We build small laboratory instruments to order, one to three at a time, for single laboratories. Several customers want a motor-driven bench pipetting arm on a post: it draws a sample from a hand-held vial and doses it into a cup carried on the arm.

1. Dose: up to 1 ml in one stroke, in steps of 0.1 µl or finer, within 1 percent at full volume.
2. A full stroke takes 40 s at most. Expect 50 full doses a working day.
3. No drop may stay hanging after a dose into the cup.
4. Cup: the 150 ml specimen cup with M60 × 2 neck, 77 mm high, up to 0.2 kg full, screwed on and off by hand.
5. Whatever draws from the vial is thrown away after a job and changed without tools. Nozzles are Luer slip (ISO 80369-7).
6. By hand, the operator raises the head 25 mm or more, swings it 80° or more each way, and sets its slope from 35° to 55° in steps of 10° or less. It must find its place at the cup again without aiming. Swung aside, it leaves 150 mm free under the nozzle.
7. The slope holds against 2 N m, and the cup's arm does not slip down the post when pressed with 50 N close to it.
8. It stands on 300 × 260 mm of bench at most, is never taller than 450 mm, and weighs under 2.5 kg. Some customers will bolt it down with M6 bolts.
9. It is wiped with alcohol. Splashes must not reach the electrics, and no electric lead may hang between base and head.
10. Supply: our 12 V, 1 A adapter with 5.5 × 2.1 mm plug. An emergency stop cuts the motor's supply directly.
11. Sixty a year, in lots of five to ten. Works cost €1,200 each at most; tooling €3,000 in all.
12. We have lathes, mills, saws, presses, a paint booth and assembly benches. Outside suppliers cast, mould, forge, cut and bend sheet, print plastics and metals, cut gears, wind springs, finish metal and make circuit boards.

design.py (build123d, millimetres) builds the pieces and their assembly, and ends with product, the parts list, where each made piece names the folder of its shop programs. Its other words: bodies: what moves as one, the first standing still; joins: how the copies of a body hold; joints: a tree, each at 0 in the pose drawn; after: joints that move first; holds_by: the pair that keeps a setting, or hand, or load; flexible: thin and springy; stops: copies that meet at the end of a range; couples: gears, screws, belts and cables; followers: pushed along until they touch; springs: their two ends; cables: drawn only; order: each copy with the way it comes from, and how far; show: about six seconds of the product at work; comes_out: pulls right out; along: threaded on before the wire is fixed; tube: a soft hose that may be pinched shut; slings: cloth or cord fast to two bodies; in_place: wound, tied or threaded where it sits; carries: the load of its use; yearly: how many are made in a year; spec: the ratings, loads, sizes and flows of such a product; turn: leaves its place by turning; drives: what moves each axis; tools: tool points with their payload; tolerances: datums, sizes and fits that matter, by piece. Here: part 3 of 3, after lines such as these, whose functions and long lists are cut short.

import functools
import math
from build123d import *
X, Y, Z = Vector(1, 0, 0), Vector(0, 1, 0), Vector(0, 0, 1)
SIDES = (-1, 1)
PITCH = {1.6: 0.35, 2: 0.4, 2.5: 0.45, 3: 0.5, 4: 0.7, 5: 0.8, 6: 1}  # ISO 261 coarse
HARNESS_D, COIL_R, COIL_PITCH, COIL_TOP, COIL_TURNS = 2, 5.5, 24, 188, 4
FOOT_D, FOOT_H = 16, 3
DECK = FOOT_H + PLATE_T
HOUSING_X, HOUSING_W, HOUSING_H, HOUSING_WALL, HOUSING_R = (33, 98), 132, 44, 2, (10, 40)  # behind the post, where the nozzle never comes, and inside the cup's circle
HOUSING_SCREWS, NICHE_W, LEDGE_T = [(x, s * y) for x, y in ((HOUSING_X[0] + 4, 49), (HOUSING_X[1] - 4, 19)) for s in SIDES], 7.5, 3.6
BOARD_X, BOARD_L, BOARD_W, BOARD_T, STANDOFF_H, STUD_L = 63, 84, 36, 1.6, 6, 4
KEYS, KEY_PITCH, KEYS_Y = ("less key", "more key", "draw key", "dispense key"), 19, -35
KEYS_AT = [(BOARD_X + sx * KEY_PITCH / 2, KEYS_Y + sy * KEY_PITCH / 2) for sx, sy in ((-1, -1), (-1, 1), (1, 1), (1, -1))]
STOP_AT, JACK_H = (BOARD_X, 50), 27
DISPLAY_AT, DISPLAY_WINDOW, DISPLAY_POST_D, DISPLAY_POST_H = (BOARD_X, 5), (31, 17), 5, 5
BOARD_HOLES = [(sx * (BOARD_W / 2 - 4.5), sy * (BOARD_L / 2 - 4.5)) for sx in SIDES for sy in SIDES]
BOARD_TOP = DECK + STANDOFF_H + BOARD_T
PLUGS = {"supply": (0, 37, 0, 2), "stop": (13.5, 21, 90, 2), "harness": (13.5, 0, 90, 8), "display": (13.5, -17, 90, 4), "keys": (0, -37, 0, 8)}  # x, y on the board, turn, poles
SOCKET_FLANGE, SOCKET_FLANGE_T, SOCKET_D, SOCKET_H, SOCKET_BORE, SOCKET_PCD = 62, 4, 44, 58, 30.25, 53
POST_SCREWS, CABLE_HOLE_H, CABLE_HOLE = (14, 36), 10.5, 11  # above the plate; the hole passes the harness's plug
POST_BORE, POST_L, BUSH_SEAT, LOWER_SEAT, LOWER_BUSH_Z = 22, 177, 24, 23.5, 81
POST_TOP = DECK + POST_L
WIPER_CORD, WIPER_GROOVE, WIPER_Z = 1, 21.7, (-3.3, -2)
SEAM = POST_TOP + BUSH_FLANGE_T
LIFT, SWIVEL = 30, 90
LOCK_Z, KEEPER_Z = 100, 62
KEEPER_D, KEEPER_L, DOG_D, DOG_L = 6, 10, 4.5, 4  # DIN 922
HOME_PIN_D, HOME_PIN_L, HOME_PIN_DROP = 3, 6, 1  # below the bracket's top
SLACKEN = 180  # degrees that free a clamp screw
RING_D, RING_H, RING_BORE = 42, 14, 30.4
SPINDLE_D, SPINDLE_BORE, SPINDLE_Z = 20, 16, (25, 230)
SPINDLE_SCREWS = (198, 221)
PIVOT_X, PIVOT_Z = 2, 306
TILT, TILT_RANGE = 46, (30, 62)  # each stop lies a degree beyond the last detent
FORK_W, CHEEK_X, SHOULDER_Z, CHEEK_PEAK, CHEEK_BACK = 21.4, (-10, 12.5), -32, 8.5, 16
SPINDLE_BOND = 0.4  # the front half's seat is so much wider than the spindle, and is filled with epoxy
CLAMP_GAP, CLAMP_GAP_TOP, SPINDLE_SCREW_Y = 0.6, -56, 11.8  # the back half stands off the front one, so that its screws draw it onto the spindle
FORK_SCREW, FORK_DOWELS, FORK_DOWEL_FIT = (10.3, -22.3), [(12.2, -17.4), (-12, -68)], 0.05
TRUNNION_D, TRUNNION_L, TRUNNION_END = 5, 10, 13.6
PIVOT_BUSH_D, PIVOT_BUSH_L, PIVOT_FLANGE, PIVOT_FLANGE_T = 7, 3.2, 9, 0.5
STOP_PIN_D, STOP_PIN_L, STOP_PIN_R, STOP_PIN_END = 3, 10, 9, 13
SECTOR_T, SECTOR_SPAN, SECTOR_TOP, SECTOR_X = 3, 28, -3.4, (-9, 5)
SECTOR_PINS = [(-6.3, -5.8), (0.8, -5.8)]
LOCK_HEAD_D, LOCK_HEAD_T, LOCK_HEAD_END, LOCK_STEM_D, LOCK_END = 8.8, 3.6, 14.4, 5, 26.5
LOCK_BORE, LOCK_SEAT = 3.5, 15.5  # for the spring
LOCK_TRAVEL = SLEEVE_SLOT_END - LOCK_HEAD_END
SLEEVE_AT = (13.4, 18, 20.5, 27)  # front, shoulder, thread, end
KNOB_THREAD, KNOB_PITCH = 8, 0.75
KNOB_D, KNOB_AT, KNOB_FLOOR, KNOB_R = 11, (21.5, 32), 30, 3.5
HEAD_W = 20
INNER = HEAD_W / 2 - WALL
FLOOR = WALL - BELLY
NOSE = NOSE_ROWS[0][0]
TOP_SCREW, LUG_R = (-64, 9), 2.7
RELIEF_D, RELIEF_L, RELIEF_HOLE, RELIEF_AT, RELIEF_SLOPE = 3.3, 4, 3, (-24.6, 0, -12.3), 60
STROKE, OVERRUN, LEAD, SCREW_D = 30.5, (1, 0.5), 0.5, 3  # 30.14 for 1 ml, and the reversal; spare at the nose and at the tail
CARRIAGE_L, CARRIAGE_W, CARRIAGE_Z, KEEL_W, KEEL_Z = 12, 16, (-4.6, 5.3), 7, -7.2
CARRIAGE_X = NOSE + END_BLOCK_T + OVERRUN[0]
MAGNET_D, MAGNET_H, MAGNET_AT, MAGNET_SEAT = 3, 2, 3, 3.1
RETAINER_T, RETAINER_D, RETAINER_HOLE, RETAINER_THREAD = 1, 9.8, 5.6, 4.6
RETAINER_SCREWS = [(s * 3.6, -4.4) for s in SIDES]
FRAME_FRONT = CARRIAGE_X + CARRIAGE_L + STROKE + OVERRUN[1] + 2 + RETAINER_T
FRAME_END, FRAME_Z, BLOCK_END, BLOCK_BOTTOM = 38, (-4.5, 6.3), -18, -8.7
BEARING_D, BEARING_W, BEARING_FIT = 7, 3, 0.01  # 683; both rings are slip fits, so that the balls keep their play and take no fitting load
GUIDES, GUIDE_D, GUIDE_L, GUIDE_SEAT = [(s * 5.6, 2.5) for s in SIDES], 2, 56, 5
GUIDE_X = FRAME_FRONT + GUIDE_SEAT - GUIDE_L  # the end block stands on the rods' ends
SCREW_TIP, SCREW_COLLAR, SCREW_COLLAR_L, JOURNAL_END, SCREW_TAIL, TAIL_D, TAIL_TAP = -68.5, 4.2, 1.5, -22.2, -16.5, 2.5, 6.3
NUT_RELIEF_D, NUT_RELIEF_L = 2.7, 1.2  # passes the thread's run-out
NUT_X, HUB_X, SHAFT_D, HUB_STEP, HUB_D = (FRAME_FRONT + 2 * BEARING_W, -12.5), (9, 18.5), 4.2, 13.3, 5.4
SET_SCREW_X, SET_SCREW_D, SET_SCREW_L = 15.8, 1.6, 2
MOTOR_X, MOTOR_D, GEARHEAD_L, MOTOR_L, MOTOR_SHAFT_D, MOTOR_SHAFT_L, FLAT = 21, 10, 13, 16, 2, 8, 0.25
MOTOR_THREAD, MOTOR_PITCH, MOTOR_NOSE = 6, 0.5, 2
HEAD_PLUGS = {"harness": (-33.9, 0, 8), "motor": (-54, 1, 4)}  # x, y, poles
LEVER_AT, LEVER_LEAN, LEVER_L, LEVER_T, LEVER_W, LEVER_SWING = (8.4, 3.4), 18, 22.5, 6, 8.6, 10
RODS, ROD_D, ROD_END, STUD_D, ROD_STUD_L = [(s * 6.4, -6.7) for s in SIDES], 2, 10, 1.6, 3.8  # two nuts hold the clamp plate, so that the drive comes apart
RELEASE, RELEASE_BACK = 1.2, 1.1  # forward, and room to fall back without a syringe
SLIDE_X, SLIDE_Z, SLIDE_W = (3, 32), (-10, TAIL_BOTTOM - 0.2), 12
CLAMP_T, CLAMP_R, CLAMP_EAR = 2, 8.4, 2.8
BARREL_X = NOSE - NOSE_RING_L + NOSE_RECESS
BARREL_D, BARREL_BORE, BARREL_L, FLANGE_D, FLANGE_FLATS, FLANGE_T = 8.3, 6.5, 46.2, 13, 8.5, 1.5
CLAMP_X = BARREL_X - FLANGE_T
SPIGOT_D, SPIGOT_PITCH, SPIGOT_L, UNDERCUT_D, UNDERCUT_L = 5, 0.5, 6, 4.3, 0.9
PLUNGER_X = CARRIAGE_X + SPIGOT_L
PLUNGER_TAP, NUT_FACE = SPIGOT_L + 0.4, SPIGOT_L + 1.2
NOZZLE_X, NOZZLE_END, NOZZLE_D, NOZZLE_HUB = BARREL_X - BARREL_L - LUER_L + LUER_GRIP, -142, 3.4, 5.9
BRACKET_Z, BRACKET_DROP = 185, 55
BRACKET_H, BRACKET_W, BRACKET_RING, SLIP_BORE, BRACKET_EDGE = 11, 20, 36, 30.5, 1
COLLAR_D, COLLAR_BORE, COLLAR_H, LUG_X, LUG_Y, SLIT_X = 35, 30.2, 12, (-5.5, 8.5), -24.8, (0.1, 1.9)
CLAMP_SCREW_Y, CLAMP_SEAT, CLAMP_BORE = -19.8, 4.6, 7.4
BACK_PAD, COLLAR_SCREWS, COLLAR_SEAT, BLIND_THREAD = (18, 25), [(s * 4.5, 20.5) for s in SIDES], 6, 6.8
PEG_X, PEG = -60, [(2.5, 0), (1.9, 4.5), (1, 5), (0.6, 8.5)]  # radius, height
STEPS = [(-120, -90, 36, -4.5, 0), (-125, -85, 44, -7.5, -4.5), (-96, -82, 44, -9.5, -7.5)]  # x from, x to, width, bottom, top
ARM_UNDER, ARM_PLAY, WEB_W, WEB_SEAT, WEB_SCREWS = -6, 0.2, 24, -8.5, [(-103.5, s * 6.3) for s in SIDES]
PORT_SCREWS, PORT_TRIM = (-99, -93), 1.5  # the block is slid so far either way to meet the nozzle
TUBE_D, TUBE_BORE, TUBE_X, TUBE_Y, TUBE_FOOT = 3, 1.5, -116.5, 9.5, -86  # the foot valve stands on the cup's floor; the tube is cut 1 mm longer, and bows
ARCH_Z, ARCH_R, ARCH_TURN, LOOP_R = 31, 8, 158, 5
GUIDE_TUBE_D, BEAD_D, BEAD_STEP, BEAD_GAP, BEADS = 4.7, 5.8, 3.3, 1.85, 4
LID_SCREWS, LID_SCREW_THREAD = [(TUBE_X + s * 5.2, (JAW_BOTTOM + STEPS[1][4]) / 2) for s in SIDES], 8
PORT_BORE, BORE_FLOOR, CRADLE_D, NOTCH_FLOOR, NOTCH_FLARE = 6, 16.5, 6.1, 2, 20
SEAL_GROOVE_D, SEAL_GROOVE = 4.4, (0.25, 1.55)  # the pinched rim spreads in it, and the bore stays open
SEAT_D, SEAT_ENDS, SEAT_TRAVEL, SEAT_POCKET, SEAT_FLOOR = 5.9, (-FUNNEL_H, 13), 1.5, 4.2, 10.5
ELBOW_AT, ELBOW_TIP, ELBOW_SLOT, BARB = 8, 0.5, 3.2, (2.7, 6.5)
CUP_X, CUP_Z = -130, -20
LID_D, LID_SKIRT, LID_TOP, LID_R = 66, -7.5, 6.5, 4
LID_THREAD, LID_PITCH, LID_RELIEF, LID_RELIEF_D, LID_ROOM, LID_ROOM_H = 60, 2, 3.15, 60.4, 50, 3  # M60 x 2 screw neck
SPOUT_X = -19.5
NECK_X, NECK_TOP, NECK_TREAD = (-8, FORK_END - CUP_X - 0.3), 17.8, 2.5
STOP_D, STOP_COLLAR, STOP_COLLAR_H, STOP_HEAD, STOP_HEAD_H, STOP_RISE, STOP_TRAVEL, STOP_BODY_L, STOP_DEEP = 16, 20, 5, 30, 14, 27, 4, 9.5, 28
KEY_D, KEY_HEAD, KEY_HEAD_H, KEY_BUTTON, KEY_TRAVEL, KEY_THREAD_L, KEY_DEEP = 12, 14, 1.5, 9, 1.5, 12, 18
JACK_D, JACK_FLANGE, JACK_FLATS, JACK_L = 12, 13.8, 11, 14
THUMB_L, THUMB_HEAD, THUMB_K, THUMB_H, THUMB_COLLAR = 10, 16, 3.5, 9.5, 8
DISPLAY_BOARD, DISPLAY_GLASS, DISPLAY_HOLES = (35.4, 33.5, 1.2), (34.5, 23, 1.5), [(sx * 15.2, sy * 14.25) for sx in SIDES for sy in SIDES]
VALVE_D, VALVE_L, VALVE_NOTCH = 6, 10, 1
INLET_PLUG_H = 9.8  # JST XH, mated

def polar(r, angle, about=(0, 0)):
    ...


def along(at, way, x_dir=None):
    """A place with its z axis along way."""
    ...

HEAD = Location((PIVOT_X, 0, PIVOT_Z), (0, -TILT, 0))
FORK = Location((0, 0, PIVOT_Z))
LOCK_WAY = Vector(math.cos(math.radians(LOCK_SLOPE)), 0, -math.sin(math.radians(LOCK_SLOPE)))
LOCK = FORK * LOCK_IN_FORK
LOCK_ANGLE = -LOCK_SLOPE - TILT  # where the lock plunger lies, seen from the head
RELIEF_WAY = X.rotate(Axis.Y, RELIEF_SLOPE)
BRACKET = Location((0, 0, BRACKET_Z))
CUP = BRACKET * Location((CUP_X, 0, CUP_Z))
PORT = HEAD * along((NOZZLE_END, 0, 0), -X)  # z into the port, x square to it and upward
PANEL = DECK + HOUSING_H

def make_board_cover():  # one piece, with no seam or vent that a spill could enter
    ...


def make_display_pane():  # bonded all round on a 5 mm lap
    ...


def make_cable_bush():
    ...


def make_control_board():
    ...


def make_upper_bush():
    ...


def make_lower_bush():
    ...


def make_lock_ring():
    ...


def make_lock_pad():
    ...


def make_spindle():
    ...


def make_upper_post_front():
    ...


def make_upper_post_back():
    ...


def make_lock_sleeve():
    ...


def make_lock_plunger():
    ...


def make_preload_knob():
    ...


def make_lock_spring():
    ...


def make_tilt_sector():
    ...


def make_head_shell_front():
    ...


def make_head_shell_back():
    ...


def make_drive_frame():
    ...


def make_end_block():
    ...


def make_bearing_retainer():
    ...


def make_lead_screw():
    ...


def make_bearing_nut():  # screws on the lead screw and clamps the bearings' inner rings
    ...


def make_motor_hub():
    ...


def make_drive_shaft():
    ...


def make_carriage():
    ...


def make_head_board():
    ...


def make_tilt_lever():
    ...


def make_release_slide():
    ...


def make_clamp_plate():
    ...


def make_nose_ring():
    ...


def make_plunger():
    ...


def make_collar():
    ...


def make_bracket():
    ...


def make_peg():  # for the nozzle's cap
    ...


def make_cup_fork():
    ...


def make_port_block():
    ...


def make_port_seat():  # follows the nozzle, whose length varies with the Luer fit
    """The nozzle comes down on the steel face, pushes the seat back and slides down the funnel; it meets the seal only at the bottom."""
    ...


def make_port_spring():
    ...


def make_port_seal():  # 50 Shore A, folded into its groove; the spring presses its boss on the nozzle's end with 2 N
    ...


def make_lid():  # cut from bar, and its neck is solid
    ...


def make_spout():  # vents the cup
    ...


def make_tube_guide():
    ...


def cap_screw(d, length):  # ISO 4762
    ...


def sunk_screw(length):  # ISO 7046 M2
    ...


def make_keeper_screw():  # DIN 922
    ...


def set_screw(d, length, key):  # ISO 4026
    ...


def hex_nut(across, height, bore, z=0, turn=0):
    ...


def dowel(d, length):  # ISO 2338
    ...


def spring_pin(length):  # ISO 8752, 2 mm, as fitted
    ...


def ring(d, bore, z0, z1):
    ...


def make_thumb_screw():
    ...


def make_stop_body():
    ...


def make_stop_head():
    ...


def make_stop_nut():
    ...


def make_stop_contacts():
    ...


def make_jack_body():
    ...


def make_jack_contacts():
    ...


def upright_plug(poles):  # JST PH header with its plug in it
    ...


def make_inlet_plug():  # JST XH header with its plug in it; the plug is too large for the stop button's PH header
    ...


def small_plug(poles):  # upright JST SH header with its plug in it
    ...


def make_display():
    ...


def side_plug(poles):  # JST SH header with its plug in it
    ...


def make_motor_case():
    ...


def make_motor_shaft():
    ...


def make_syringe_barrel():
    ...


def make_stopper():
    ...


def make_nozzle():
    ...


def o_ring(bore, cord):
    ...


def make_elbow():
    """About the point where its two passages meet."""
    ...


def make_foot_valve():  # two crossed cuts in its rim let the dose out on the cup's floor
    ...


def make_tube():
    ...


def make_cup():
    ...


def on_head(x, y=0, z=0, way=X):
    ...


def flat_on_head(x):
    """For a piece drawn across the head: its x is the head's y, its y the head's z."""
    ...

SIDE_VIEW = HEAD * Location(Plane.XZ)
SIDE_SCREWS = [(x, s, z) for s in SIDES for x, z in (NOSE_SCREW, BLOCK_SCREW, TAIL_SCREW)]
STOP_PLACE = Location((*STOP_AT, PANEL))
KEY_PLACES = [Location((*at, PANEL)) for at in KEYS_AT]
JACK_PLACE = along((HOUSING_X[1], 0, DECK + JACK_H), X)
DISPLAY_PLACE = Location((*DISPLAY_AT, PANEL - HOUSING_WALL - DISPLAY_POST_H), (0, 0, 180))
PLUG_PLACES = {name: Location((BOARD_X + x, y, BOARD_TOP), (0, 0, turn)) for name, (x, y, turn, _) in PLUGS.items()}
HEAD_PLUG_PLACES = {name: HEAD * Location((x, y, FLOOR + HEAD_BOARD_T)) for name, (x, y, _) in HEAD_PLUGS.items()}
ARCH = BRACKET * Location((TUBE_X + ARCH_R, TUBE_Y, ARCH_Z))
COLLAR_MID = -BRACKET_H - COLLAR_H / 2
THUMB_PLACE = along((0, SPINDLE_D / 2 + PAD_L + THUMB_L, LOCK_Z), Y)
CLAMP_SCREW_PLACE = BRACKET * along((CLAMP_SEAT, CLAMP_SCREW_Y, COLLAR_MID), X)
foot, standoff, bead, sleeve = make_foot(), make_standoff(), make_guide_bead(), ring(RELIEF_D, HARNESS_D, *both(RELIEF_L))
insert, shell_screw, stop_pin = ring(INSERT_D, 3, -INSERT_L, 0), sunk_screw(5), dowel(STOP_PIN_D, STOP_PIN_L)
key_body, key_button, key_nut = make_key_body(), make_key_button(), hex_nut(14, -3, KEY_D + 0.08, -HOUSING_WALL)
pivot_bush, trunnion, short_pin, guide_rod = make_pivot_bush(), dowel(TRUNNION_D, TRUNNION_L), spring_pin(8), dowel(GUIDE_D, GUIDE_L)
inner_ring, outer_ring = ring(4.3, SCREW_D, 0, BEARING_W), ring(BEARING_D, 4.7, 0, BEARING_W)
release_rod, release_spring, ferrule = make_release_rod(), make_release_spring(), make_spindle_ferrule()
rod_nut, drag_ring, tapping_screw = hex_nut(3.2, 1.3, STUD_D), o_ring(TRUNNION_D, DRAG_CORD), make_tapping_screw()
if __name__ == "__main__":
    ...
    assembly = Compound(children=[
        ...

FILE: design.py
        along((SOCKET_D / 2, 0, DECK + CABLE_HOLE_H), X, -Z) * make_cable_bush(),  # Cable bush-1
        along((SOCKET_D / 2 - RELIEF_L / 2, 0, DECK + CABLE_HOLE_H), X) * sleeve,  # Harness sleeve-1
        *[Location((BOARD_X + x, y, DECK)) * standoff for x, y in BOARD_HOLES],  # Standoff
        Location((BOARD_X, 0, DECK + STANDOFF_H)) * make_control_board(),  # Control board-1
        *[Location((BOARD_X + x, y, BOARD_TOP)) * cap_screw(3, 5) for x, y in BOARD_HOLES],  # Board screw
        PLUG_PLACES["supply"] * make_inlet_plug(),  # Inlet connector-1
        PLUG_PLACES["stop"] * upright_plug(2),  # Power connector-1
        PLUG_PLACES["harness"] * small_plug(8),  # Harness connector-1
        PLUG_PLACES["display"] * upright_plug(4),  # Display connector-1
        PLUG_PLACES["keys"] * upright_plug(8),  # Key connector-1
        Location((0, 0, DECK)) * make_board_cover(),  # Board cover-1
        Location((*DISPLAY_AT, PANEL)) * make_display_pane(),  # Display pane-1
        *[Location((x, y, DECK + LEDGE_T)) * cap_screw(3, 8) for x, y in HOUSING_SCREWS],  # Cover screw
        STOP_PLACE * make_stop_body(),  # Stop button body-1
        STOP_PLACE * make_stop_head(),  # Stop button head-1
        STOP_PLACE * make_stop_nut(),  # Stop button nut-1
        STOP_PLACE * make_stop_contacts(),  # Stop button contacts-1
        *[place * key_body for place in KEY_PLACES],  # Key body
        *[place * key_button for place in KEY_PLACES],  # Key button
        *[place * key_nut for place in KEY_PLACES],  # Key nut
        DISPLAY_PLACE * make_display(),  # Display-1
        *[DISPLAY_PLACE * along((x, y, -DISPLAY_BOARD[2]), -Z) * tapping_screw for x, y in DISPLAY_HOLES],  # Display screw
        JACK_PLACE * make_jack_body(),  # Supply socket body-1
        JACK_PLACE * make_jack_contacts(),  # Supply socket contacts-1
        JACK_PLACE * hex_nut(14, -4.3, JACK_D + 0.04, -HOUSING_WALL, 30),  # Supply socket nut-1
        Location((0, 0, LOWER_BUSH_Z)) * make_lower_bush(),  # Lower bush-1
        Location((0, 0, POST_TOP)) * make_upper_bush(),  # Upper bush-1
        Location((0, 0, POST_TOP + sum(WIPER_Z) / 2)) * o_ring(SPINDLE_D, WIPER_CORD),  # Wiper ring-1
        Location((0, 0, LOCK_Z)) * make_lock_ring(),  # Lock ring-1
        along((0, -RING_D / 2, LOCK_Z), -Y) * cap_screw(4, 10),  # Ring screw-1
        along((0, SPINDLE_D / 2, LOCK_Z), Y) * make_lock_pad(),  # Lock pad-1
        THUMB_PLACE * make_thumb_screw(),  # Thumb screw-1
        along((0, SOCKET_D / 2, KEEPER_Z), Y) * make_keeper_screw(),  # Keeper screw-1
        along((0, BUSH_SEAT / 2 + 0.1, BRACKET_Z - HOME_PIN_DROP), Y) * dowel(HOME_PIN_D, HOME_PIN_L),  # Home pin-1

        Location((0, 0, SPINDLE_Z[0])) * make_spindle(),  # Spindle-1
        *[along((0, 0, z), Z * s) * ferrule for z, s in zip(SPINDLE_Z, SIDES)],  # Spindle ferrule
        FORK * make_upper_post_front(),  # Upper post front-1
        FORK * make_upper_post_back(),  # Upper post back-1
        *[along((0, -(SPINDLE_D + SPINDLE_BOND) / 2, z), Y) * insert for z in SPINDLE_SCREWS],  # Insert
        FORK * along((FORK_SCREW[0], 0, FORK_SCREW[1]), Y) * insert,  # Insert
        *[along((0, SPINDLE_SCREW_Y, z), Y) * cap_screw(3, 25) for z in SPINDLE_SCREWS],  # Spindle screw
        FORK * along((FORK_SCREW[0], 6, FORK_SCREW[1]), Y) * cap_screw(3, 10),  # Fork screw-1
        *[FORK * along((x, -STOP_PIN_L / 2, z), Y) * stop_pin for x, z in FORK_DOWELS],  # Fork dowel
        *[FORK * along((PIVOT_X, s * FORK_W / 2, 0), Y * s) * pivot_bush for s in SIDES],  # Pivot bush
        LOCK * make_lock_sleeve(),  # Lock sleeve-1
        LOCK * make_lock_plunger(),  # Lock plunger-1
        LOCK * Location((0, 0, LOCK_SEAT)) * make_lock_spring(),  # Lock spring-1
        LOCK * make_preload_knob(),  # Preload knob-1

        HEAD * make_drive_frame(),  # Drive frame-1
        *[on_head(0, s * (TRUNNION_END - TRUNNION_L), 0, Y * s) * trunnion for s in SIDES],  # Trunnion
        *[on_head(0, s * (INNER + FORK_W / 2 - PIVOT_FLANGE_T) / 2, 0, Y) * drag_ring for s in SIDES],  # Drag ring
        *[on_head(-STOP_PIN_R, s * (STOP_PIN_END - STOP_PIN_L), 0, Y * s) * stop_pin for s in SIDES],  # Stop pin
        SIDE_VIEW * Location((0, 0, -SECTOR_T / 2), (0, 0, LOCK_ANGLE)) * make_tilt_sector(),  # Tilt sector-1
        *[on_head(x, 4, z, Y) * short_pin for x, z in SECTOR_PINS],  # Sector pin
        SIDE_VIEW * make_tilt_lever(),  # Tilt lever-1
        on_head(LEVER_AT[0], 8, LEVER_AT[1], Y) * spring_pin(16),  # Lever pin-1
        *[on_head(FRAME_FRONT + k * BEARING_W) * outer_ring for k in range(2)],  # Bearing outer ring
        *[on_head(FRAME_FRONT + k * BEARING_W) * inner_ring for k in range(2)],  # Bearing inner ring
        flat_on_head(FRAME_FRONT - RETAINER_T) * make_bearing_retainer(),  # Bearing retainer-1
        *[on_head(FRAME_FRONT - RETAINER_T, y, z, -X) * cap_screw(2, 5) for y, z in RETAINER_SCREWS],  # Retainer screw
        on_head(0) * make_lead_screw(),  # Lead screw-1
        on_head(0) * make_bearing_nut(),  # Bearing nut-1
        on_head(0) * make_drive_shaft(),  # Drive shaft-1
        on_head(0) * make_motor_hub(),  # Motor hub-1
        on_head(SET_SCREW_X, 0, FLAT - MOTOR_SHAFT_D / 2 - SET_SCREW_L, -Z) * set_screw(SET_SCREW_D, SET_SCREW_L, 0.7),  # Set screw-1
        on_head(MOTOR_X) * make_motor_case(),  # Gearmotor case-1
        on_head(MOTOR_X) * make_motor_shaft(),  # Gearmotor shaft-1
        *[on_head(GUIDE_X, y, z) * guide_rod for y, z in GUIDES],  # Guide rod
        flat_on_head(CARRIAGE_X) * make_carriage(),  # Carriage-1
        on_head(CARRIAGE_X + MAGNET_AT, 0, KEEL_Z, Z) * dowel(MAGNET_D, MAGNET_H),  # Magnet-1
        flat_on_head(NOSE) * make_end_block(),  # End block-1
        on_head(NOSE) * make_nose_ring(),  # Nose ring-1
        HEAD * make_release_slide(),  # Release slide-1
        *[on_head(0, y, z) * release_rod for y, z in RODS],  # Release rod
        *[on_head(BLOCK_END, y, z) * release_spring for y, z in RODS],  # Release spring
        flat_on_head(CLAMP_X - CLAMP_T) * make_clamp_plate(),  # Clamp plate-1
        *[on_head(CLAMP_X - CLAMP_T, y, z, -X) * rod_nut for y, z in RODS],  # Rod nut
        HEAD * Location((0, 0, FLOOR)) * make_head_board(),  # Head board-1
        HEAD_PLUG_PLACES["harness"] * side_plug(8),  # Head connector-1
        HEAD_PLUG_PLACES["motor"] * side_plug(4),  # Motor connector-1
        on_head(*RELIEF_AT, RELIEF_WAY) * sleeve,  # Harness sleeve-2
        HEAD * make_head_shell_front(),  # Head shell front-1
        HEAD * make_head_shell_back(),  # Head shell back-1
        *[on_head(x, s * HEAD_W / 2, z, Y * s) * shell_screw for x, s, z in SIDE_SCREWS],  # Shell screw
        on_head(TOP_SCREW[0], 0, TOP_SCREW[1], -Y) * ring(3, 2, -4, 0),  # Lug insert-1
        on_head(TOP_SCREW[0], -HEAD_W / 2, TOP_SCREW[1], -Y) * sunk_screw(14),  # Lug screw-1
        on_head(0) * make_plunger(),  # Plunger-1
        on_head(0) * make_stopper(),  # Stopper-1
        on_head(0) * make_syringe_barrel(),  # Syringe barrel-1
        on_head(0) * make_nozzle(),  # Nozzle-1

        BRACKET * make_bracket(),  # Bracket-1
        BRACKET * Location((0, 0, -BRACKET_H)) * make_collar(),  # Collar-1
        *[BRACKET * along((x, y, COLLAR_SEAT - BRACKET_H - COLLAR_H), -Z) * cap_screw(3, 12) for x, y in COLLAR_SCREWS],  # Bracket screw
        *[BRACKET * along((x, 0, ARM_UNDER), -Z) * cap_screw(3, 12) for x in PORT_SCREWS],  # Bracket screw
        CLAMP_SCREW_PLACE * cap_screw(4, 10),  # Clamp screw-1
        BRACKET * Location((PEG_X, 0, 0)) * make_peg(),  # Peg-1
        BRACKET * make_cup_fork(),  # Cup fork-1
        *[BRACKET * along((x, y, WEB_SEAT), -Z) * cap_screw(3, 8) for x, y in WEB_SCREWS],  # Cup fork screw
        BRACKET * make_port_block(),  # Port block-1

        PORT * Location((0, 0, SEAT_FLOOR)) * make_port_spring(),  # Port spring-1
        PORT * make_port_seat(),  # Port seat-1
        PORT * along((0, 0, SEAL_GROOVE[1]), -Z) * make_port_seal(),  # Port seal-1
        PORT * along((0, TUBE_Y, ELBOW_AT), Y, -Z) * make_elbow(),  # Elbow-1
        CUP * make_lid(),  # Lid-1
        *[BRACKET * along((x, STEPS[1][2] / 2, z), Y) * cap_screw(3, 16) for x, z in LID_SCREWS],  # Lid screw
        CUP * Location((SPOUT_X, 0, 0)) * make_spout(),  # Spout-1
        CUP * make_cup(),  # Cup-1
        BRACKET * Location((TUBE_X, TUBE_Y, CUP_Z + NECK_TOP)) * make_tube_guide(),  # Tube guide-1
        BRACKET * Location((0, TUBE_Y, 0)) * make_tube(),  # Tube-1
        BRACKET * Location((TUBE_X, TUBE_Y, TUBE_FOOT)) * make_foot_valve(),  # Foot valve-1
        *[ARCH * Location((0, 0, 0), (0, math.degrees((k + 0.8) * BEAD_STEP / ARCH_R), 0)) * Location((-ARCH_R, 0, (BEAD_GAP - BEAD_STEP) / 2)) * bead for k in range(BEADS)],  # Guide bead
    ])


def point(x, y=0, z=0, frame=HEAD):
    """A point of the head or another frame, as drawn."""
    return [round(v, 3) for v in (frame * Location((x, y, z))).position]


def heading(x, y=0, z=0):
    return [round(v, 5) for v in (Location((0, 0, 0), (0, -TILT, 0)) * Location(Vector(x, y, z).normalized())).position]


def copies(name, *numbers):
    return [f"{name}-{n}" for n in numbers or (1,)]


def ones(*names):
    return [f"{name}-1" for name in names]


def pairs(*names):
    return [copy for name in names for copy in copies(name, 1, 2)]


def made(name, material, finish, **more):
    return {name: {"folder": name.lower().replace(" ", "_"), "material": material, "finish": finish, **more}}


def unit(bought, material, finish, grams, *threads):
    return {"bought": bought, "material": material, "finish": finish, "grams": grams, **({"threads": list(threads)} if threads else {})}


def thread(male, d, pitch, start, end):
    start, end = ([0, 0, p] if isinstance(p, (int, float)) else list(p) for p in (start, end))
    return {"male": male, "d": d, "pitch": pitch, "from": start, "to": end}


def put(what, way=None, travel=20, **more):
    return {"put": what if isinstance(what, list) else [what], **({"from": list(way), "travel": travel} if way else {}), **more}


WHITE, GREEN, MILKY, WHITE_PAINT = "#e9e9e6 plastic", "#2f7d22 plastic", "#d3dbda plastic", "#e9e9e6 paint"
ALU, ACETAL, STAINLESS = "aluminium 6061-T6", "acetal (POM)", "stainless steel 304"
STOP_NAME = "emergency stop button 16 mm, 30 mm head, twist release, 1 NC"
KEY_NAME = "panel push button 12 mm, momentary, flush, 2 A"
JACK_NAME = "DC barrel socket, panel 5.5 x 2.1, M12, 24 V 1 A"
MOTOR_NAME = "stepper motor 10 mm, two-phase 12 V 45 mA, with planetary gearbox 16:1, 0.01 N m, nose M6 x 0.5"
TAILWARD, NOSEWARD, HEAD_UP, HEAD_DOWN = heading(1), heading(-1), heading(0, 0, 1), heading(0, 0, -1)
ABOVE, BELOW, FRONT, BACK, LEFT, RIGHT = [0, 0, 1], [0, 0, -1], [0, -1, 0], [0, 1, 0], [-1, 0, 0], [1, 0, 0]
GUIDE_BEADS = copies("Guide bead", *range(1, BEADS + 1))
BOARD_PLUGS = ones("Inlet connector", "Power connector", "Key connector", "Display connector", "Harness connector")
KEY_NUMBERS = range(1, len(KEYS) + 1)
OUTWARD, INWARD = list(LOCK_WAY), list(-LOCK_WAY)


def in_head(x, y, z, *way):
    return ["head", point(x, y, z), heading(*way)]


def coil_point(quarter):
    way = Vector(*polar(math.tau * COIL_R, 90 * quarter + 90), -COIL_PITCH).normalized()
    return ["upper post", [round(v, 3) for v in (*polar(COIL_R, 90 * quarter), COIL_TOP - COIL_PITCH * quarter / 4)], [round(v, 3) for v in way]]


def on_deck(x, y, height, way):
    return ["base", [x, y, DECK + height], way]


def into_plug(name, lean=0):
    return ["base", point(lean, 0, {"harness": 6.3, "supply": INLET_PLUG_H}.get(name, 8), PLUG_PLACES[name]), BELOW]


product = {
    "name": "Pipetting arm",
    "yearly": 60,
    "pieces": {
        **made("Base plate", "aluminium 5052-H32", "#d9dad8 paint"),
        **made("Board cover", "PA12", WHITE_PAINT),
        **made("Display pane", "PET", "clear"),
        **made("Post socket", ALU, "aluminium"),
        **made("Cable bush", ACETAL, "black plastic"),
        **made("Control board", "FR4", "green"),
        **made("Lower post", ALU, WHITE_PAINT),
        **made("Upper bush", ACETAL, WHITE),
        **made("Lower bush", ACETAL, WHITE),
        **made("Lock ring", ALU, "aluminium"),
        **made("Lock pad", "brass C360", "brass"),
        **made("Spindle", ALU, "aluminium"),
        **made("Spindle ferrule", "PA12", "black plastic"),
        **made("Upper post front", "PA12", WHITE),
        **made("Upper post back", "PA12", WHITE),
        **made("Pivot bush", "phosphor bronze", "bronze"),
        **made("Lock sleeve", "brass C360", "brass", threads=[thread(True, KNOB_THREAD, KNOB_PITCH, *SLEEVE_AT[2:])]),
        **made("Lock plunger", "stainless steel 420", "stainless steel"),
        **made("Lock spring", STAINLESS, "stainless steel"),
        **made("Preload knob", ALU, "#b4b7b6 aluminium", threads=[thread(False, KNOB_THREAD, KNOB_PITCH, KNOB_AT[0], KNOB_FLOOR - 2 * KNOB_PITCH)]),
        **made("Drive frame", ALU, "aluminium"),
        **made("End block", ALU, "aluminium"),
        **made("Tilt sector", "alloy steel 42CrMo4", "blackened steel"),
        **made("Tilt lever", ACETAL, GREEN),
        **made("Bearing retainer", STAINLESS, "stainless steel"),
        **made("Lead screw", "stainless steel 303", "stainless steel", threads=[thread(True, SCREW_D, LEAD, SCREW_TIP, FRAME_FRONT - 3), thread(True, TAIL_D, PITCH[TAIL_D], JOURNAL_END + 0.7, SCREW_TAIL)]),
        **made("Bearing nut", "brass C360", "brass", threads=[thread(False, TAIL_D, PITCH[TAIL_D], NUT_X[0] + NUT_RELIEF_L, NUT_X[0] + TAIL_TAP)]),
        **made("Drive shaft", "stainless steel 303", "stainless steel"),
        **made("Motor hub", "brass C360", "brass"),
        **made("Carriage", "brass C360", "brass", threads=[thread(False, SPIGOT_D, SPIGOT_PITCH, 0, PLUNGER_TAP), thread(False, SCREW_D, LEAD, NUT_FACE, CARRIAGE_L)]),
        **made("Nose ring", "stainless steel 303", "#55575a steel"),
        **made("Release slide", "PA12", "#235f1c plastic"),
        **made("Release rod", "stainless steel 303", "stainless steel", threads=[thread(True, STUD_D, PITCH[STUD_D], CLAMP_X - ROD_STUD_L, CLAMP_X - 1.1)]),
        **made("Release spring", STAINLESS, "stainless steel"),
        **made("Clamp plate", STAINLESS, "stainless steel"),
        **made("Head board", "FR4", "green"),
        **made("Head shell front", "PA12", WHITE),
        **made("Head shell back", "PA12", WHITE),
        **made("Plunger", ALU, "#123c94 aluminium", threads=[thread(True, SPIGOT_D, SPIGOT_PITCH, CARRIAGE_X + UNDERCUT_L, PLUNGER_X)]),
        **made("Bracket", ALU, WHITE_PAINT),
        **made("Collar", ALU, WHITE_PAINT),
        **made("Peg", "PA12", WHITE),
        **made("Cup fork", "PA12", WHITE),
        **made("Port block", ACETAL, WHITE),
        **made("Port seat", "stainless steel 316", "stainless steel"),
        **made("Port spring", STAINLESS, "stainless steel"),
        **made("Port seal", "silicone", "white rubber"),
        **made("Lid", "PP", MILKY, threads=[thread(False, LID_THREAD, LID_PITCH, LID_SKIRT, -LID_RELIEF)]),
        **made("Spout", "PP", MILKY),
        **made("Tube guide", ALU, "#c9c6ac aluminium"),
        **made("Guide bead", ALU, "#c9c6ac aluminium"),
        "Foot": {"bought": f"FOOT {FOOT_D}x{FOOT_H}"},
        "Socket screw": {"bought": "ISO4762 M4x10"},
        "Keeper screw": unit("slotted screw with dog point DIN 922 M6 x 10 x 4", "stainless steel 303", "stainless steel", 3.5, thread(True, KEEPER_D, PITCH[KEEPER_D], 0, -KEEPER_L)),
        "Ring screw": {"bought": "ISO4762 M4x10"},
        "Clamp screw": {"bought": "ISO4762 M4x10"},
        "Post screw": {"bought": "ISO4026 M5x6"},
        "Board screw": {"bought": "ISO4762 M3x5"},
        "Fork screw": {"bought": "ISO4762 M3x10"},
        "Bracket screw": {"bought": "ISO4762 M3x12"},
        "Spindle screw": {"bought": "ISO4762 M3x25"},
        "Cover screw": {"bought": "ISO4762 M3x8"},
        "Cup fork screw": {"bought": "ISO4762 M3x8"},
        "Lid screw": {"bought": "ISO4762 M3x16", "material": STAINLESS, "finish": "stainless steel"},
        "Display screw": {"bought": "TAPPING 2.2x6.5"},
        "Retainer screw": {"bought": "ISO4762 M2x5"},
        "Set screw": {"bought": "ISO4026 M1.6x2"},
        "Shell screw": unit("countersunk screw ISO 7046 M2 x 5", "steel", "blackened steel", 0.13, thread(True, 2, PITCH[2], -1, -5)),
        "Lug screw": unit("countersunk screw ISO 7046 M2 x 14", "steel", "blackened steel", 0.3, thread(True, 2, PITCH[2], -1, -14)),
        "Rod nut": {"bought": "ISO4032 M1.6"},
        "Insert": {"bought": "INSERT M3x4"},
        "Lug insert": {"bought": "INSERT M2x4"},
        "Trunnion": {"bought": "ISO2338 5x10"},
        "Stop pin": {"bought": "ISO2338 3x10"},
        "Fork dowel": {"bought": "ISO2338 3x10"},
        "Home pin": {"bought": "ISO2338 3x6"},
        **{name: {**unit(f"slotted spring pin ISO 8752 2 x {length}, heavy duty, 2.82 kN", "spring steel", "oiled spring steel", 0.015 * length), "flexible": True}
           for name, length in (("Sector pin", 8), ("Lever pin", 16))},
        "Guide rod": unit("hardened and ground stainless shaft 2 h6 x 56", "stainless steel 420", "stainless steel", 1.4),
        "Bearing outer ring": {"bought": "BEARING 683"},
        "Bearing inner ring": {"bought": "BEARING 683"},
        "Magnet": {"bought": "MAGNET 3x2"},
        "Wiper ring": {"bought": "ORING 20x1", "material": "rubber NBR"},
        "Drag ring": {"bought": "ORING 5x2", "material": "rubber NBR"},
        "Standoff": unit("male-female hexagon standoff M3 x 6 + 4, 5.5 across flats, brass", "brass", "nickel", 1.2, thread(True, 3, PITCH[3], -0.75, -STUD_L), thread(False, 3, PITCH[3], STANDOFF_H, 1.5)),
        "Thumb screw": unit("knurled thumb screw M4 x 10, with collar, head 16 x 9.5", "stainless steel 303", "stainless steel", 8.5, thread(True, 4, PITCH[4], 0, -THUMB_L)),
        "Stop button body": unit(STOP_NAME, "pa6", "yellow plastic", 5, thread(True, STOP_D, 1, -STOP_BODY_L, -0.5)),
        "Stop button head": unit(STOP_NAME, "pa6", "red plastic", 6),
        "Stop button nut": unit(STOP_NAME, "pa6", "grey plastic", 1.5, thread(False, STOP_D, 1, -HOUSING_WALL - 4, -HOUSING_WALL)),
        "Stop button contacts": unit(STOP_NAME, "pa6", "grey plastic", 5),
        "Key body": unit(KEY_NAME, STAINLESS, "stainless steel", 5, thread(True, KEY_D, 0.75, 0, -KEY_THREAD_L)),
        "Key button": unit(KEY_NAME, STAINLESS, "stainless steel", 0.8),
        "Key nut": unit(KEY_NAME, "nickel brass", "nickel", 1.1, thread(False, KEY_D, 0.75, -HOUSING_WALL - 3, -HOUSING_WALL)),
        "Supply socket body": unit(JACK_NAME, "pa6, glass-filled", "black plastic", 2, thread(True, JACK_D, 1, -JACK_L, 0)),
        "Supply socket contacts": unit(JACK_NAME, "brass, nickel-plated", "nickel", 0.4),
        "Supply socket nut": unit(JACK_NAME, "brass, nickel-plated", "nickel", 2.1, thread(False, JACK_D, 1, -HOUSING_WALL - 4.3, -HOUSING_WALL)),
        "Inlet connector": unit("JST XH header with keyed plug, 2 poles, 3 A", "pa6", "white plastic", 0.5),
        "Power connector": unit("JST PH header with keyed plug, 2 poles, 2 A", "pa6", "white plastic", 0.3),
        "Key connector": unit("JST PH header with keyed plug, 8 poles, 2 A", "pa6", "white plastic", 0.9),
        "Display connector": unit("JST PH header with keyed plug, 4 poles, 2 A", "pa6", "white plastic", 0.5),
        "Harness connector": unit("upright JST SH header with keyed plug, 8 poles, 1 A", "pa6", "white plastic", 0.2),
        "Display": unit("OLED display module 1.3 inch, 128 x 64, I2C, 5 V 25 mA", "FR4", "black plastic", 6),
        "Head connector": unit("JST SH header with keyed plug, 8 poles, 1 A", "pa6", "white plastic", 0.2),
        "Motor connector": unit("JST SH header with keyed plug, 4 poles, 1 A", "pa6", "white plastic", 0.1),
        "Gearmotor case": unit(MOTOR_NAME, "steel", "stainless steel", 12, thread(True, MOTOR_THREAD, MOTOR_PITCH, -MOTOR_NOSE, 0)),
        "Gearmotor shaft": unit(MOTOR_NAME, "steel", "stainless steel", 0.25),
        "Syringe barrel": unit("syringe barrel 1 ml, bore 6.5, with retaining bead, Luer slip", "PP", "clear", 1.1),
        "Stopper": unit("syringe stopper for a 6.5 bore, bromobutyl rubber", "rubber", "black rubber", 0.2),
        "Nozzle": unit("blunt dispensing nozzle 1.2 mm, Luer slip", "PP", "#4f9fc4 plastic", 0.15),
        "Elbow": unit("barbed elbow M3, long shank, for tube of 1.5 bore", "stainless steel 316", "stainless steel", 1.1, thread(True, 3, PITCH[3], ELBOW_TIP - TUBE_Y + 3, ELBOW_TIP - TUBE_Y)),
        "Foot valve": unit("barbed foot valve for tube of 1.5 bore, silicone duckbill, relieves backward at 0.1 bar", "PP", "white plastic", 0.3),
        "Tube": {**unit("silicone tube 1.5 x 3", "silicone", "#b9b596 rubber", 1.1), "tube": TUBE_D},
        "Harness sleeve": unit("silicone cable sleeve 2 x 3.3 x 4", "silicone", "black rubber", 0.03),
        "Cup": unit("specimen cup 150 ml with screw neck M60 x 2", "PP", MILKY, 13, thread(True, LID_THREAD, LID_PITCH, -1, LID_SKIRT)),
    },
    "bodies": {
        "base": ones("Base plate"),
        "stop button": ones("Stop button head"),
        **{name: [f"Key button-{n}"] for n, name in zip(KEY_NUMBERS, KEYS)},
        "thumb screw": ones("Thumb screw"),
        "upper post": [*ones("Spindle", "Upper post front", "Upper post back", "Fork screw", "Lock sleeve"), *pairs("Fork dowel", "Spindle screw", "Spindle ferrule", "Pivot bush"), *copies("Insert", 1, 2, 3)],
        "knob": ones("Preload knob"),
        "lock plunger": ones("Lock plunger"),
        "head": [*ones("Drive frame", "Tilt sector", "Lever pin", "Bearing retainer", "Gearmotor case", "End block", "Nose ring", "Head board", "Head connector", "Motor connector",
                       "Head shell front", "Head shell back", "Lug insert", "Lug screw", "Syringe barrel", "Nozzle"),
                 *pairs("Trunnion", "Drag ring", "Stop pin", "Sector pin", "Bearing outer ring", "Retainer screw", "Guide rod"), *copies("Shell screw", *range(1, 7)), "Harness sleeve-2"],
        "tilt lever": ones("Tilt lever"),
        "release": [*ones("Release slide", "Clamp plate"), *pairs("Release rod", "Rod nut")],
        "lead screw": [*ones("Lead screw", "Bearing nut", "Drive shaft", "Motor hub", "Gearmotor shaft", "Set screw"), *pairs("Bearing inner ring")],
        "piston": ones("Carriage", "Magnet", "Plunger", "Stopper"),
        "bracket": [*ones("Bracket", "Collar", "Peg", "Cup fork", "Port block", "Lid", "Spout", "Tube guide", "Tube", "Foot valve"), *copies("Bracket screw", 1, 2, 3, 4), *pairs("Cup fork screw", "Lid screw"), *GUIDE_BEADS],
        "clamp screw": ones("Clamp screw"),
        "port seat": ones("Port seat", "Port seal", "Elbow"),
        "cup": ones("Cup"),
    },
    # Removable thread locker goes on the bearing nut, the set screw, the motor's nose, the plunger's spigot, the rod nuts and the retainer's screws, and sealant on the elbow
    # Silicone lacquer goes over the head board, its plugs and the motor's seams and lead outlet before the front shell closes
    "joins": [
        *([foot, "Base plate-1", "glue"] for foot in copies("Foot", 1, 2, 3, 4)),
        *([plug, "Control board-1", "solder"] for plug in BOARD_PLUGS),
        *([plug, "Head board-1", "solder"] for plug in ones("Head connector", "Motor connector")),
        # The inserts are melted in with a hot tip, and hold by their knurls
        *([insert_, "Upper post front-1", "press"] for insert_ in copies("Insert", 1, 2, 3)),
        ["Lug insert-1", "Head shell back-1", "press"],
        *([part, "Lower post-1", "press"] for part in ones("Upper bush", "Lower bush", "Home pin")),
        ["Display pane-1", "Board cover-1", "glue"],
        ["Cable bush-1", "Post socket-1", "press"],
        ["Harness sleeve-1", "Cable bush-1", "press"],
        *([ferrule_, "Spindle-1", "glue"] for ferrule_ in pairs("Spindle ferrule")),
        *([part, "Upper post front-1", "glue"] for part in ones("Spindle", "Pivot bush", "Lock sleeve")),
        ["Pivot bush-2", "Upper post back-1", "glue"],
        *([pin, "Upper post front-1", "press"] for pin in pairs("Fork dowel")),
        *([pin, "Drive frame-1", "press"] for pin in [*pairs("Trunnion", "Stop pin", "Sector pin"), "Lever pin-1"]),
        *([pin, "Tilt sector-1", "press"] for pin in pairs("Sector pin")),
        *([rod, "Drive frame-1", "glue"] for rod in pairs("Guide rod")),
        *([rod, "Release slide-1", "glue"] for rod in pairs("Release rod")),
        ["Nose ring-1", "End block-1", "press"],
        ["Magnet-1", "Carriage-1", "glue"],
        ["Stopper-1", "Plunger-1", "snap"],
        ["Nozzle-1", "Syringe barrel-1", "press"],
        ["Peg-1", "Bracket-1", "glue"],
        *([part, "Lid-1", "press"] for part in ones("Spout", "Tube guide")),
        *(["Tube-1", part, "press"] for part in [*ones("Elbow", "Foot valve"), *GUIDE_BEADS]),
    ],
    "slings": [["Tube-1", "bracket", "port seat"]],  # the tube's arch is fast to lid and elbow, and bends as the seat moves
    "joints": [
        {"name": "post lock", "type": "screw", "on": "base", "moves": "thumb screw", "at": point(0, 0, 0, THUMB_PLACE), "axis": BACK, "pitch": PITCH[4], "range": [0, round(360 * THUMB_L / PITCH[4])], "comes_out": True},
        {"name": "post", "type": "turn-slide", "on": "base", "moves": "upper post", "at": [0, 0, SEAM], "axis": ABOVE, "range": {"slide": [0, LIFT], "turn": [-SWIVEL, SWIVEL]},
         "after": {"post lock": SLACKEN, "post.slide": LIFT}, "holds_by": ["Lock pad-1", "Spindle-1"]},  # it swivels once it is lifted out of the gate
        {"name": "tilt", "type": "hinge", "on": "upper post", "moves": "head", "at": point(0), "axis": FRONT, "range": [a - TILT for a in TILT_RANGE],
         "after": {"post.slide": LIFT, "tilt lever": LEVER_SWING}, "holds_by": ["Lock plunger-1", "Tilt sector-1"]},  # locks every 7.5 degrees
        {"name": "piston", "type": "slide", "on": "head", "moves": "piston", "at": point(CARRIAGE_X), "axis": TAILWARD, "range": [0, STROKE]},
        {"name": "lead screw", "type": "hinge", "on": "head", "moves": "lead screw", "at": point(FRAME_FRONT + BEARING_W), "axis": TAILWARD},
        {"name": "bracket", "type": "turn-slide", "on": "base", "moves": "bracket", "at": [0, 0, BRACKET_Z + COLLAR_MID], "axis": ABOVE, "range": {"slide": [-BRACKET_DROP, 0], "turn": [-180, 180]},
         "after": {"bracket lock": SLACKEN, "bracket.slide": -LIFT}, "holds_by": ["Collar-1", "Lower post-1"]},  # it turns once it is lowered off the home pin
        {"name": "bracket lock", "type": "screw", "on": "bracket", "moves": "clamp screw", "at": point(0, 0, 0, CLAMP_SCREW_PLACE), "axis": RIGHT, "pitch": PITCH[4],
         "range": [0, round(360 * (CLAMP_SEAT - LUG_X[0]) / PITCH[4])], "comes_out": True},
        {"name": "port seat", "type": "slide", "on": "bracket", "moves": "port seat", "at": point(0, 0, ELBOW_AT, PORT), "axis": NOSEWARD, "range": [-SEAT_TRAVEL, SEAT_TRAVEL]},
        {"name": "cup", "type": "screw", "on": "bracket", "moves": "cup", "at": point(0, 0, 0, CUP), "axis": BELOW, "pitch": LID_PITCH, "range": [0, -360 * LID_SKIRT / LID_PITCH], "comes_out": True},
        {"name": "tilt lever", "type": "hinge", "on": "head", "moves": "tilt lever", "at": point(LEVER_AT[0], 0, LEVER_AT[1]), "axis": FRONT, "range": [0, LEVER_SWING], "holds_by": "hand"},
        {"name": "lock plunger", "type": "slide", "on": "upper post", "moves": "lock plunger", "at": point(0, 0, LOCK_END, LOCK), "axis": OUTWARD, "range": [0, LOCK_TRAVEL]},
        {"name": "preload", "type": "screw", "on": "upper post", "moves": "knob", "at": point(0, 0, KNOB_AT[0], LOCK), "axis": INWARD, "pitch": KNOB_PITCH,
         "range": [360 * (KNOB_AT[0] - end) / KNOB_PITCH for end in (SLEEVE_AT[3], SLEEVE_AT[2])], "comes_out": True},
        {"name": "release", "type": "slide", "on": "head", "moves": "release", "at": point(SLIDE_X[0], 0, RODS[0][1]), "axis": NOSEWARD, "range": [0, RELEASE]},
        {"name": "stop button", "type": "slide", "on": "base", "moves": "stop button", "at": [*STOP_AT, PANEL + STOP_RISE], "axis": BELOW, "range": [0, STOP_TRAVEL]},
        *({"name": name, "type": "slide", "on": "base", "moves": name, "at": [*at, PANEL + KEY_HEAD_H], "axis": BELOW, "range": [0, KEY_TRAVEL]} for name, at in zip(KEYS, KEYS_AT)),
    ],
    "stops": [
        {"joint": "post.slide", "at": 0, "between": ["Upper post front-1", "Upper bush-1"]},
        {"joint": "post.slide", "at": LIFT, "between": ["Spindle-1", "Keeper screw-1"]},
        *({"joint": "post.turn", "at": s * SWIVEL, "between": ["Spindle-1", "Keeper screw-1"]} for s in SIDES),
        *({"joint": "tilt", "at": a - TILT, "between": ["Stop pin-2", "Upper post back-1"]} for a in TILT_RANGE),
        {"joint": "preload", "at": 360 * (KNOB_AT[0] - SLEEVE_AT[2]) / KNOB_PITCH, "between": ["Preload knob-1", "Upper post front-1"]},
        {"joint": "tilt lever", "at": LEVER_SWING, "between": ["Tilt lever-1", "Head shell front-1"]},
        {"joint": "bracket.slide", "at": -BRACKET_DROP, "between": ["Collar-1", "Lock ring-1"]},
        {"joint": "bracket.slide", "at": 0, "between": ["Bracket-1", "Home pin-1"]},
        *({"joint": "port seat", "at": s * SEAT_TRAVEL, "between": ["Elbow-1", "Port block-1"]} for s in SIDES),
        {"joint": "release", "at": 0, "between": ["Clamp plate-1", "Syringe barrel-1"]},
        {"joint": "release", "at": RELEASE, "between": ["Release slide-1", "Head shell front-1"]},
    ],
    "couples": [{"follows": "lead screw", "drive": "piston", "ratio": -360 / LEAD, "between": ["Lead screw-1", "Carriage-1"]}],
    "followers": [{"joint": "lock plunger", "between": ["Lock plunger-1", "Tilt lever-1"], "toward": -1}, {"joint": "port seat", "between": ["Port seat-1", "Nozzle-1"], "toward": -1}],
    "springs": [
        {"copy": "Lock spring-1", "from": ["lock plunger", point(0, 0, LOCK_SEAT, LOCK)], "to": ["knob", point(0, 0, KNOB_FLOOR, LOCK)]},
        {"copy": "Port spring-1", "from": ["port seat", point(0, 0, SEAT_FLOOR, PORT)], "to": ["bracket", point(0, 0, BORE_FLOOR, PORT)]},
        *({"copy": f"Release spring-{n}", "from": ["head", point(BLOCK_END, y, z)], "to": ["release", point(SLIDE_X[0], y, z)]} for n, (y, z) in enumerate(RODS, 1)),
    ],
    # 10 mN m on a 0.5 mm lead at 25 % gives 31 N; 1 mm/s is 1920 rpm at the motor. The greased screw locks itself.
    # A stroke takes about 5 N; the release springs clamp the syringe with 34 N, more than the drive can push.
    "drives": [{"joint": "piston", "by": ["Gearmotor case-1", "Gearmotor shaft-1"], "rated": 15, "peak": 30, "speed": 1}],
    "tools": [{"on": "Nozzle-1", "at": point(NOZZLE_END), "payload_kg": 0.001}],
    "carries": [{"on": ["Cup-1"], "newtons": 2}],
    # Rails: 12 V 1 A from a mains adapter, through the supply socket, a 0.5 A fuse and a reverse diode;
    #   motor rail 12 V 0.1 A, the same through the stop button's closed contact; 5 V 45 mA from the board's regulator.
    # Gearmotor (two phases, 45 mA each): TB6612 bridge, harness cores 1 to 4, head board, motor lead.
    # Hall limit switches on the head board: 5 V and ground on cores 5 and 6, their signals on 7 and 8 to the ATtiny1616.
    #   Each trips about 2 mm before its end of the stroke, and the rest is counted in steps; a wrong count at a switch is shown as a stall.
    # Stop button: its own lead, in the motor rail, which the controller also senses.
    # No two plugs on the control board are alike: supply XH 2, stop button PH 2, display PH 4, keys PH 8, harness SH 8.
    # Keys: one lead each to four inputs; less and more set the volume. Display: 5 V, ground and I2C in one lead.
    # The harness is a ready-made lead: its lower plug passes spindle and post, and a finger through the plate leads it out of the side hole.
    "cables": [
        {"d": HARNESS_D, "cores": 8, "finish": "grey rubber", "through": [
            in_head(HEAD_PLUGS["harness"][0] + 4.1, 0, -9.3, 1), in_head(*RELIEF_AT, *RELIEF_WAY),
            ["upper post", [7, 0, PIVOT_Z - 62], [-0.1, 0, -1]], *(["upper post", [4.6, 0, z], BELOW] for z in SPINDLE_SCREWS[::-1]),
            *(coil_point(k) for k in range(4 * COIL_TURNS + 1)),  # a coil that opens as the post lifts and swivels
            on_deck(0, -3, 39, BELOW), on_deck(0, 0, 18, BELOW), on_deck(9, 0, CABLE_HOLE_H, RIGHT), on_deck(HOUSING_X[0] + HOUSING_WALL, 0, CABLE_HOLE_H, RIGHT),
            on_deck(BOARD_X + 5.5, 0, 22, RIGHT), into_plug("harness")]},
        {"d": 1, "cores": 4, "finish": "red rubber", "through": [
            in_head(MOTOR_X + GEARHEAD_L + MOTOR_L + 0.6, 4, 3, 0.3, 1, 0.3), in_head(47.5, 7.4, 5, -1), in_head(40, 7.4, 5.8, -1), in_head(FRAME_FRONT + 1, 7.6, 5.8, -1), in_head(FRAME_FRONT - 2, 7.95, 2.8, 0, 0, -1),
            in_head(FRAME_FRONT - 2, 7.95, -5.6, 0, 0, -1), in_head(FRAME_FRONT - 5, 7.6, -8.6, -1, -0.2, 0), in_head(-40, 5.8, -8.8, -1, -0.3, 0), in_head(HEAD_PLUGS["motor"][0] + 4.1, HEAD_PLUGS["motor"][1], -9.3, -1)]},
        {"d": 2, "cores": 2, "finish": "black rubber", "through": [
            ["base", point(0, -2, -JACK_L - 4.5, JACK_PLACE), LEFT], on_deck(BOARD_X, 18, 27, BACK), on_deck(BOARD_X, 28, 25, [0, 1, -0.3]), into_plug("supply")]},
        {"d": 2, "cores": 2, "finish": "yellow rubber", "through": [
            ["base", point(5.8, -6.65, -STOP_DEEP - 4, STOP_PLACE), RIGHT], on_deck(BOARD_X + 10, 43.4, 12, RIGHT), on_deck(BOARD_X + 17, 43.4, 19, ABOVE),
            on_deck(BOARD_X + 15, 32, 27, FRONT), into_plug("stop")]},
        *({"d": 1.5, "cores": 2, "finish": "black rubber", "through": [
            ["base", [x + math.copysign(2.5, lean), y, PANEL - KEY_DEEP - 3], [BOARD_X + lean - x - math.copysign(2.5, lean), PLUGS["keys"][1] - y, 0]], into_plug("keys", lean)]}
          for (x, y), lean in zip(KEYS_AT, (-6, -2, 2, 6))),
        {"d": 1.5, "cores": 4, "finish": "black rubber", "through": [
            ["base", point(0, DISPLAY_HOLES[1][1], -DISPLAY_BOARD[2] - 8.5, DISPLAY_PLACE), BELOW], on_deck(BOARD_X + 6.8, -13, 21.5, [1, -0.6, 0]), into_plug("display")]},
    ],
    "order": [
        put("Base plate-1"),
        put(copies("Foot", 1, 2, 3, 4), BELOW),
        put("Post socket-1", ABOVE),
        put(copies("Socket screw", 1, 2, 3, 4), ABOVE, 50),
        {"group": "post", "steps": [put("Lower post-1"), put("Lower bush-1", ABOVE, 110), put("Lock pad-1", BACK)]},
        put("@post", ABOVE, 50),
        put(pairs("Post screw"), LEFT),
        put(copies("Standoff", 1, 2, 3, 4), ABOVE),
        {"group": "control", "steps": [put("Control board-1"), put(BOARD_PLUGS, ABOVE)]},
        put("@control", ABOVE),
        put(copies("Board screw", 1, 2, 3, 4), ABOVE),
        {"group": "board cover", "steps": [
            put("Board cover-1"), put("Display pane-1", ABOVE), put("Display-1", BELOW, 50), put(copies("Display screw", 1, 2, 3, 4), BELOW, 50),
            put(ones("Supply socket body", "Supply socket contacts"), RIGHT, 30), {"put": ["Supply socket nut-1"], "path": [[-18, 0, 0], [0, 0, -45]]},
            put(ones("Stop button body", "Stop button head"), ABOVE), put("Stop button nut-1", BELOW, 50), put("Stop button contacts-1", BELOW, 50),
            *(step for n in KEY_NUMBERS for step in (put([f"Key body-{n}", f"Key button-{n}"], ABOVE, 30), put(f"Key nut-{n}", BELOW, 50)))]},
        put("Lock ring-1", ABOVE, 110),
        put("Ring screw-1", FRONT),
        {"group": "arm", "steps": [
            put("Bracket-1"), put("Peg-1", ABOVE), put("Collar-1", BELOW), put(copies("Bracket screw", 1, 2), BELOW), put("Clamp screw-1", RIGHT),
            put("Cup fork-1", BELOW), put(pairs("Cup fork screw"), BELOW),
            {"group": "port", "steps": [put("Port block-1"), put("Port spring-1", TAILWARD, 30), put("Port seat-1", TAILWARD, 30), put("Elbow-1", BACK), put("Port seal-1", TAILWARD)]},
            put("@port", ABOVE), put(copies("Bracket screw", 3, 4), BELOW)]},
        put("@arm", ABOVE, 40),
        put("Home pin-1", BACK),
        {"group": "upper bush", "steps": [put("Upper bush-1"), put("Wiper ring-1", ABOVE)]},
        put("@upper bush", ABOVE),
        {"group": "top", "steps": [
            {"group": "head", "steps": [
                put("Drive frame-1"), put(ones("Trunnion", "Stop pin"), FRONT), put(["Trunnion-2", "Stop pin-2"], BACK),
                put("Tilt lever-1", HEAD_DOWN, 40), put("Lever pin-1", FRONT), put("Tilt sector-1", HEAD_DOWN), put(pairs("Sector pin"), FRONT),
                {"group": "screw", "steps": [
                    put("Lead screw-1"), *(put([f"Bearing outer ring-{n}", f"Bearing inner ring-{n}"], TAILWARD) for n in (1, 2)), put("Bearing nut-1", TAILWARD)]},
                put("@screw", NOSEWARD), put("Bearing retainer-1", NOSEWARD, 45), put(pairs("Retainer screw"), NOSEWARD),
                {"group": "coupling", "steps": [put("Motor hub-1"), put("Drive shaft-1", NOSEWARD)]}, put("@coupling", TAILWARD, 55),
                put(ones("Gearmotor case", "Gearmotor shaft"), TAILWARD, 30), put("Set screw-1", HEAD_DOWN), put(pairs("Guide rod"), NOSEWARD),
                {"group": "carriage", "steps": [put("Carriage-1"), put("Magnet-1", HEAD_DOWN)]}, put("@carriage", NOSEWARD),
                {"group": "nose", "steps": [put("End block-1"), put("Nose ring-1", NOSEWARD)]}, put("@nose", NOSEWARD), put("Plunger-1", NOSEWARD, 30),
                # The press tool clocks the nose ring by its recess. Later syringes go in by a quarter turn, with the release held in.
                {"group": "syringe", "steps": [put("Syringe barrel-1"), put("Stopper-1", TAILWARD, 50), put("Nozzle-1", NOSEWARD)]}, put("@syringe", NOSEWARD, 50),
                # The springs ride on their rods, and the nuts draw them tight
                {"group": "release", "steps": [put("Release slide-1"), put(pairs("Release rod"), NOSEWARD), put(pairs("Release spring"), NOSEWARD, 95)]}, put("@release", TAILWARD, 140),
                put("Clamp plate-1", NOSEWARD, 60), put(pairs("Rod nut"), NOSEWARD, 60),
                {"group": "back shell", "steps": [put("Head shell back-1"), put("Lug insert-1", FRONT)]}, put("@back shell", BACK, 25), put(copies("Shell screw", 4, 5, 6), BACK),
                {"group": "sensors", "steps": [put("Head board-1"), put(ones("Head connector", "Motor connector"), HEAD_UP)]}, put("@sensors", FRONT, 25), put("Harness sleeve-2", FRONT, 25),
                put("Head shell front-1", FRONT, 25), put([*copies("Shell screw", 1, 2, 3), "Lug screw-1"], FRONT),
                put("Drag ring-1", FRONT), put("Drag ring-2", BACK)]},
            put("Upper post front-1"), put([*copies("Insert", 1, 2, 3), *pairs("Fork dowel")], BACK), put("Pivot bush-1", BACK),
            {"group": "spindle", "steps": [put("Spindle-1"), put("Spindle ferrule-1", BELOW), put("Spindle ferrule-2", ABOVE)]}, put("@spindle", BACK, 30),
            put("Lock sleeve-1", BACK), put("Lock plunger-1", INWARD, 18),  # the stem is greased, the teeth stay dry
            put("@head", BACK, 40),
            {"group": "back half", "steps": [put("Upper post back-1"), put("Pivot bush-2", FRONT)]}, put("@back half", BACK, 30),
            # The spindle's screws are drawn tight once its epoxy has set
            put([*pairs("Spindle screw"), "Fork screw-1"], BACK, 35), put("Lock spring-1", OUTWARD), put("Preload knob-1", OUTWARD)]},
        put("@top", ABOVE, 190),
        put(ones("Keeper screw", "Thumb screw"), BACK),
        put("Cable bush-1", RIGHT, 12),
        put("Harness sleeve-1", RIGHT, 8),
        put("@board cover", ABOVE, 40),
        put(copies("Cover screw", 1, 2, 3, 4), ABOVE, 50),
        {"group": "lid", "steps": [put("Lid-1"), put(ones("Tube guide", "Spout"), ABOVE)]},
        put("@lid", LEFT, 30),
        put(pairs("Lid screw"), BACK),
        {"put": ["Tube-1"], "in_place": "threaded"},
        {"put": GUIDE_BEADS, "along": "Tube-1"},  # before the tube's end goes on the elbow
        put("Foot valve-1", BELOW),
        put("Cup-1", BELOW, 76),
    ],
    "show": [
        {"move": {"post lock": SLACKEN, "bracket lock": SLACKEN}, "seconds": 0.3},
        {"move": {"post.slide": LIFT}, "seconds": 0.6},
        {"move": {"post.turn": 60, "bracket.slide": -LIFT, "tilt lever": LEVER_SWING}, "seconds": 0.8},
        {"move": {"tilt": 15, "bracket.turn": -25}, "seconds": 0.5},
        {"move": {"piston": STROKE}, "seconds": 1.3},
        {"move": {"tilt": 0, "bracket.turn": 0}, "seconds": 0.5},
        {"move": {"post.turn": 0, "bracket.slide": 0, "tilt lever": 0}, "seconds": 0.8},
        {"move": {"post.slide": 0, "bracket lock": 0}, "seconds": 0.5},
        {"move": {"post lock": 0}, "seconds": 0.3},
        {"move": {"piston": 0}, "seconds": 1.3},
    ],
    "tolerances": {"together": [["Drive frame", "Tilt sector"]]},  # each is drilled by itself, and the drill is run through both before the pins go in
    "spec": {
        "grams": 2000,
        "volts": 12,
        "watts": 2,
        "work": [{"drive": "piston", "by": "motor", "out": "piston", "travel": STROKE, "newtons": 15, "rated": 30}],
        "loads": [{"on": "End block-1", "newtons": 2000 / -NOSE, "way": HEAD_DOWN, "at": point(NOSE)}, {"on": "Collar-1", "newtons": 50, "way": BELOW}],  # 2 N m on the tilt lock
        "flows": [{"of": "water", "bar": 0.5, "in": point(BARREL_X - BARREL_L - 2), "out": point(TUBE_X, TUBE_Y, TUBE_FOOT - VALVE_L + 2, BRACKET), "bore": 1}],
    },
}
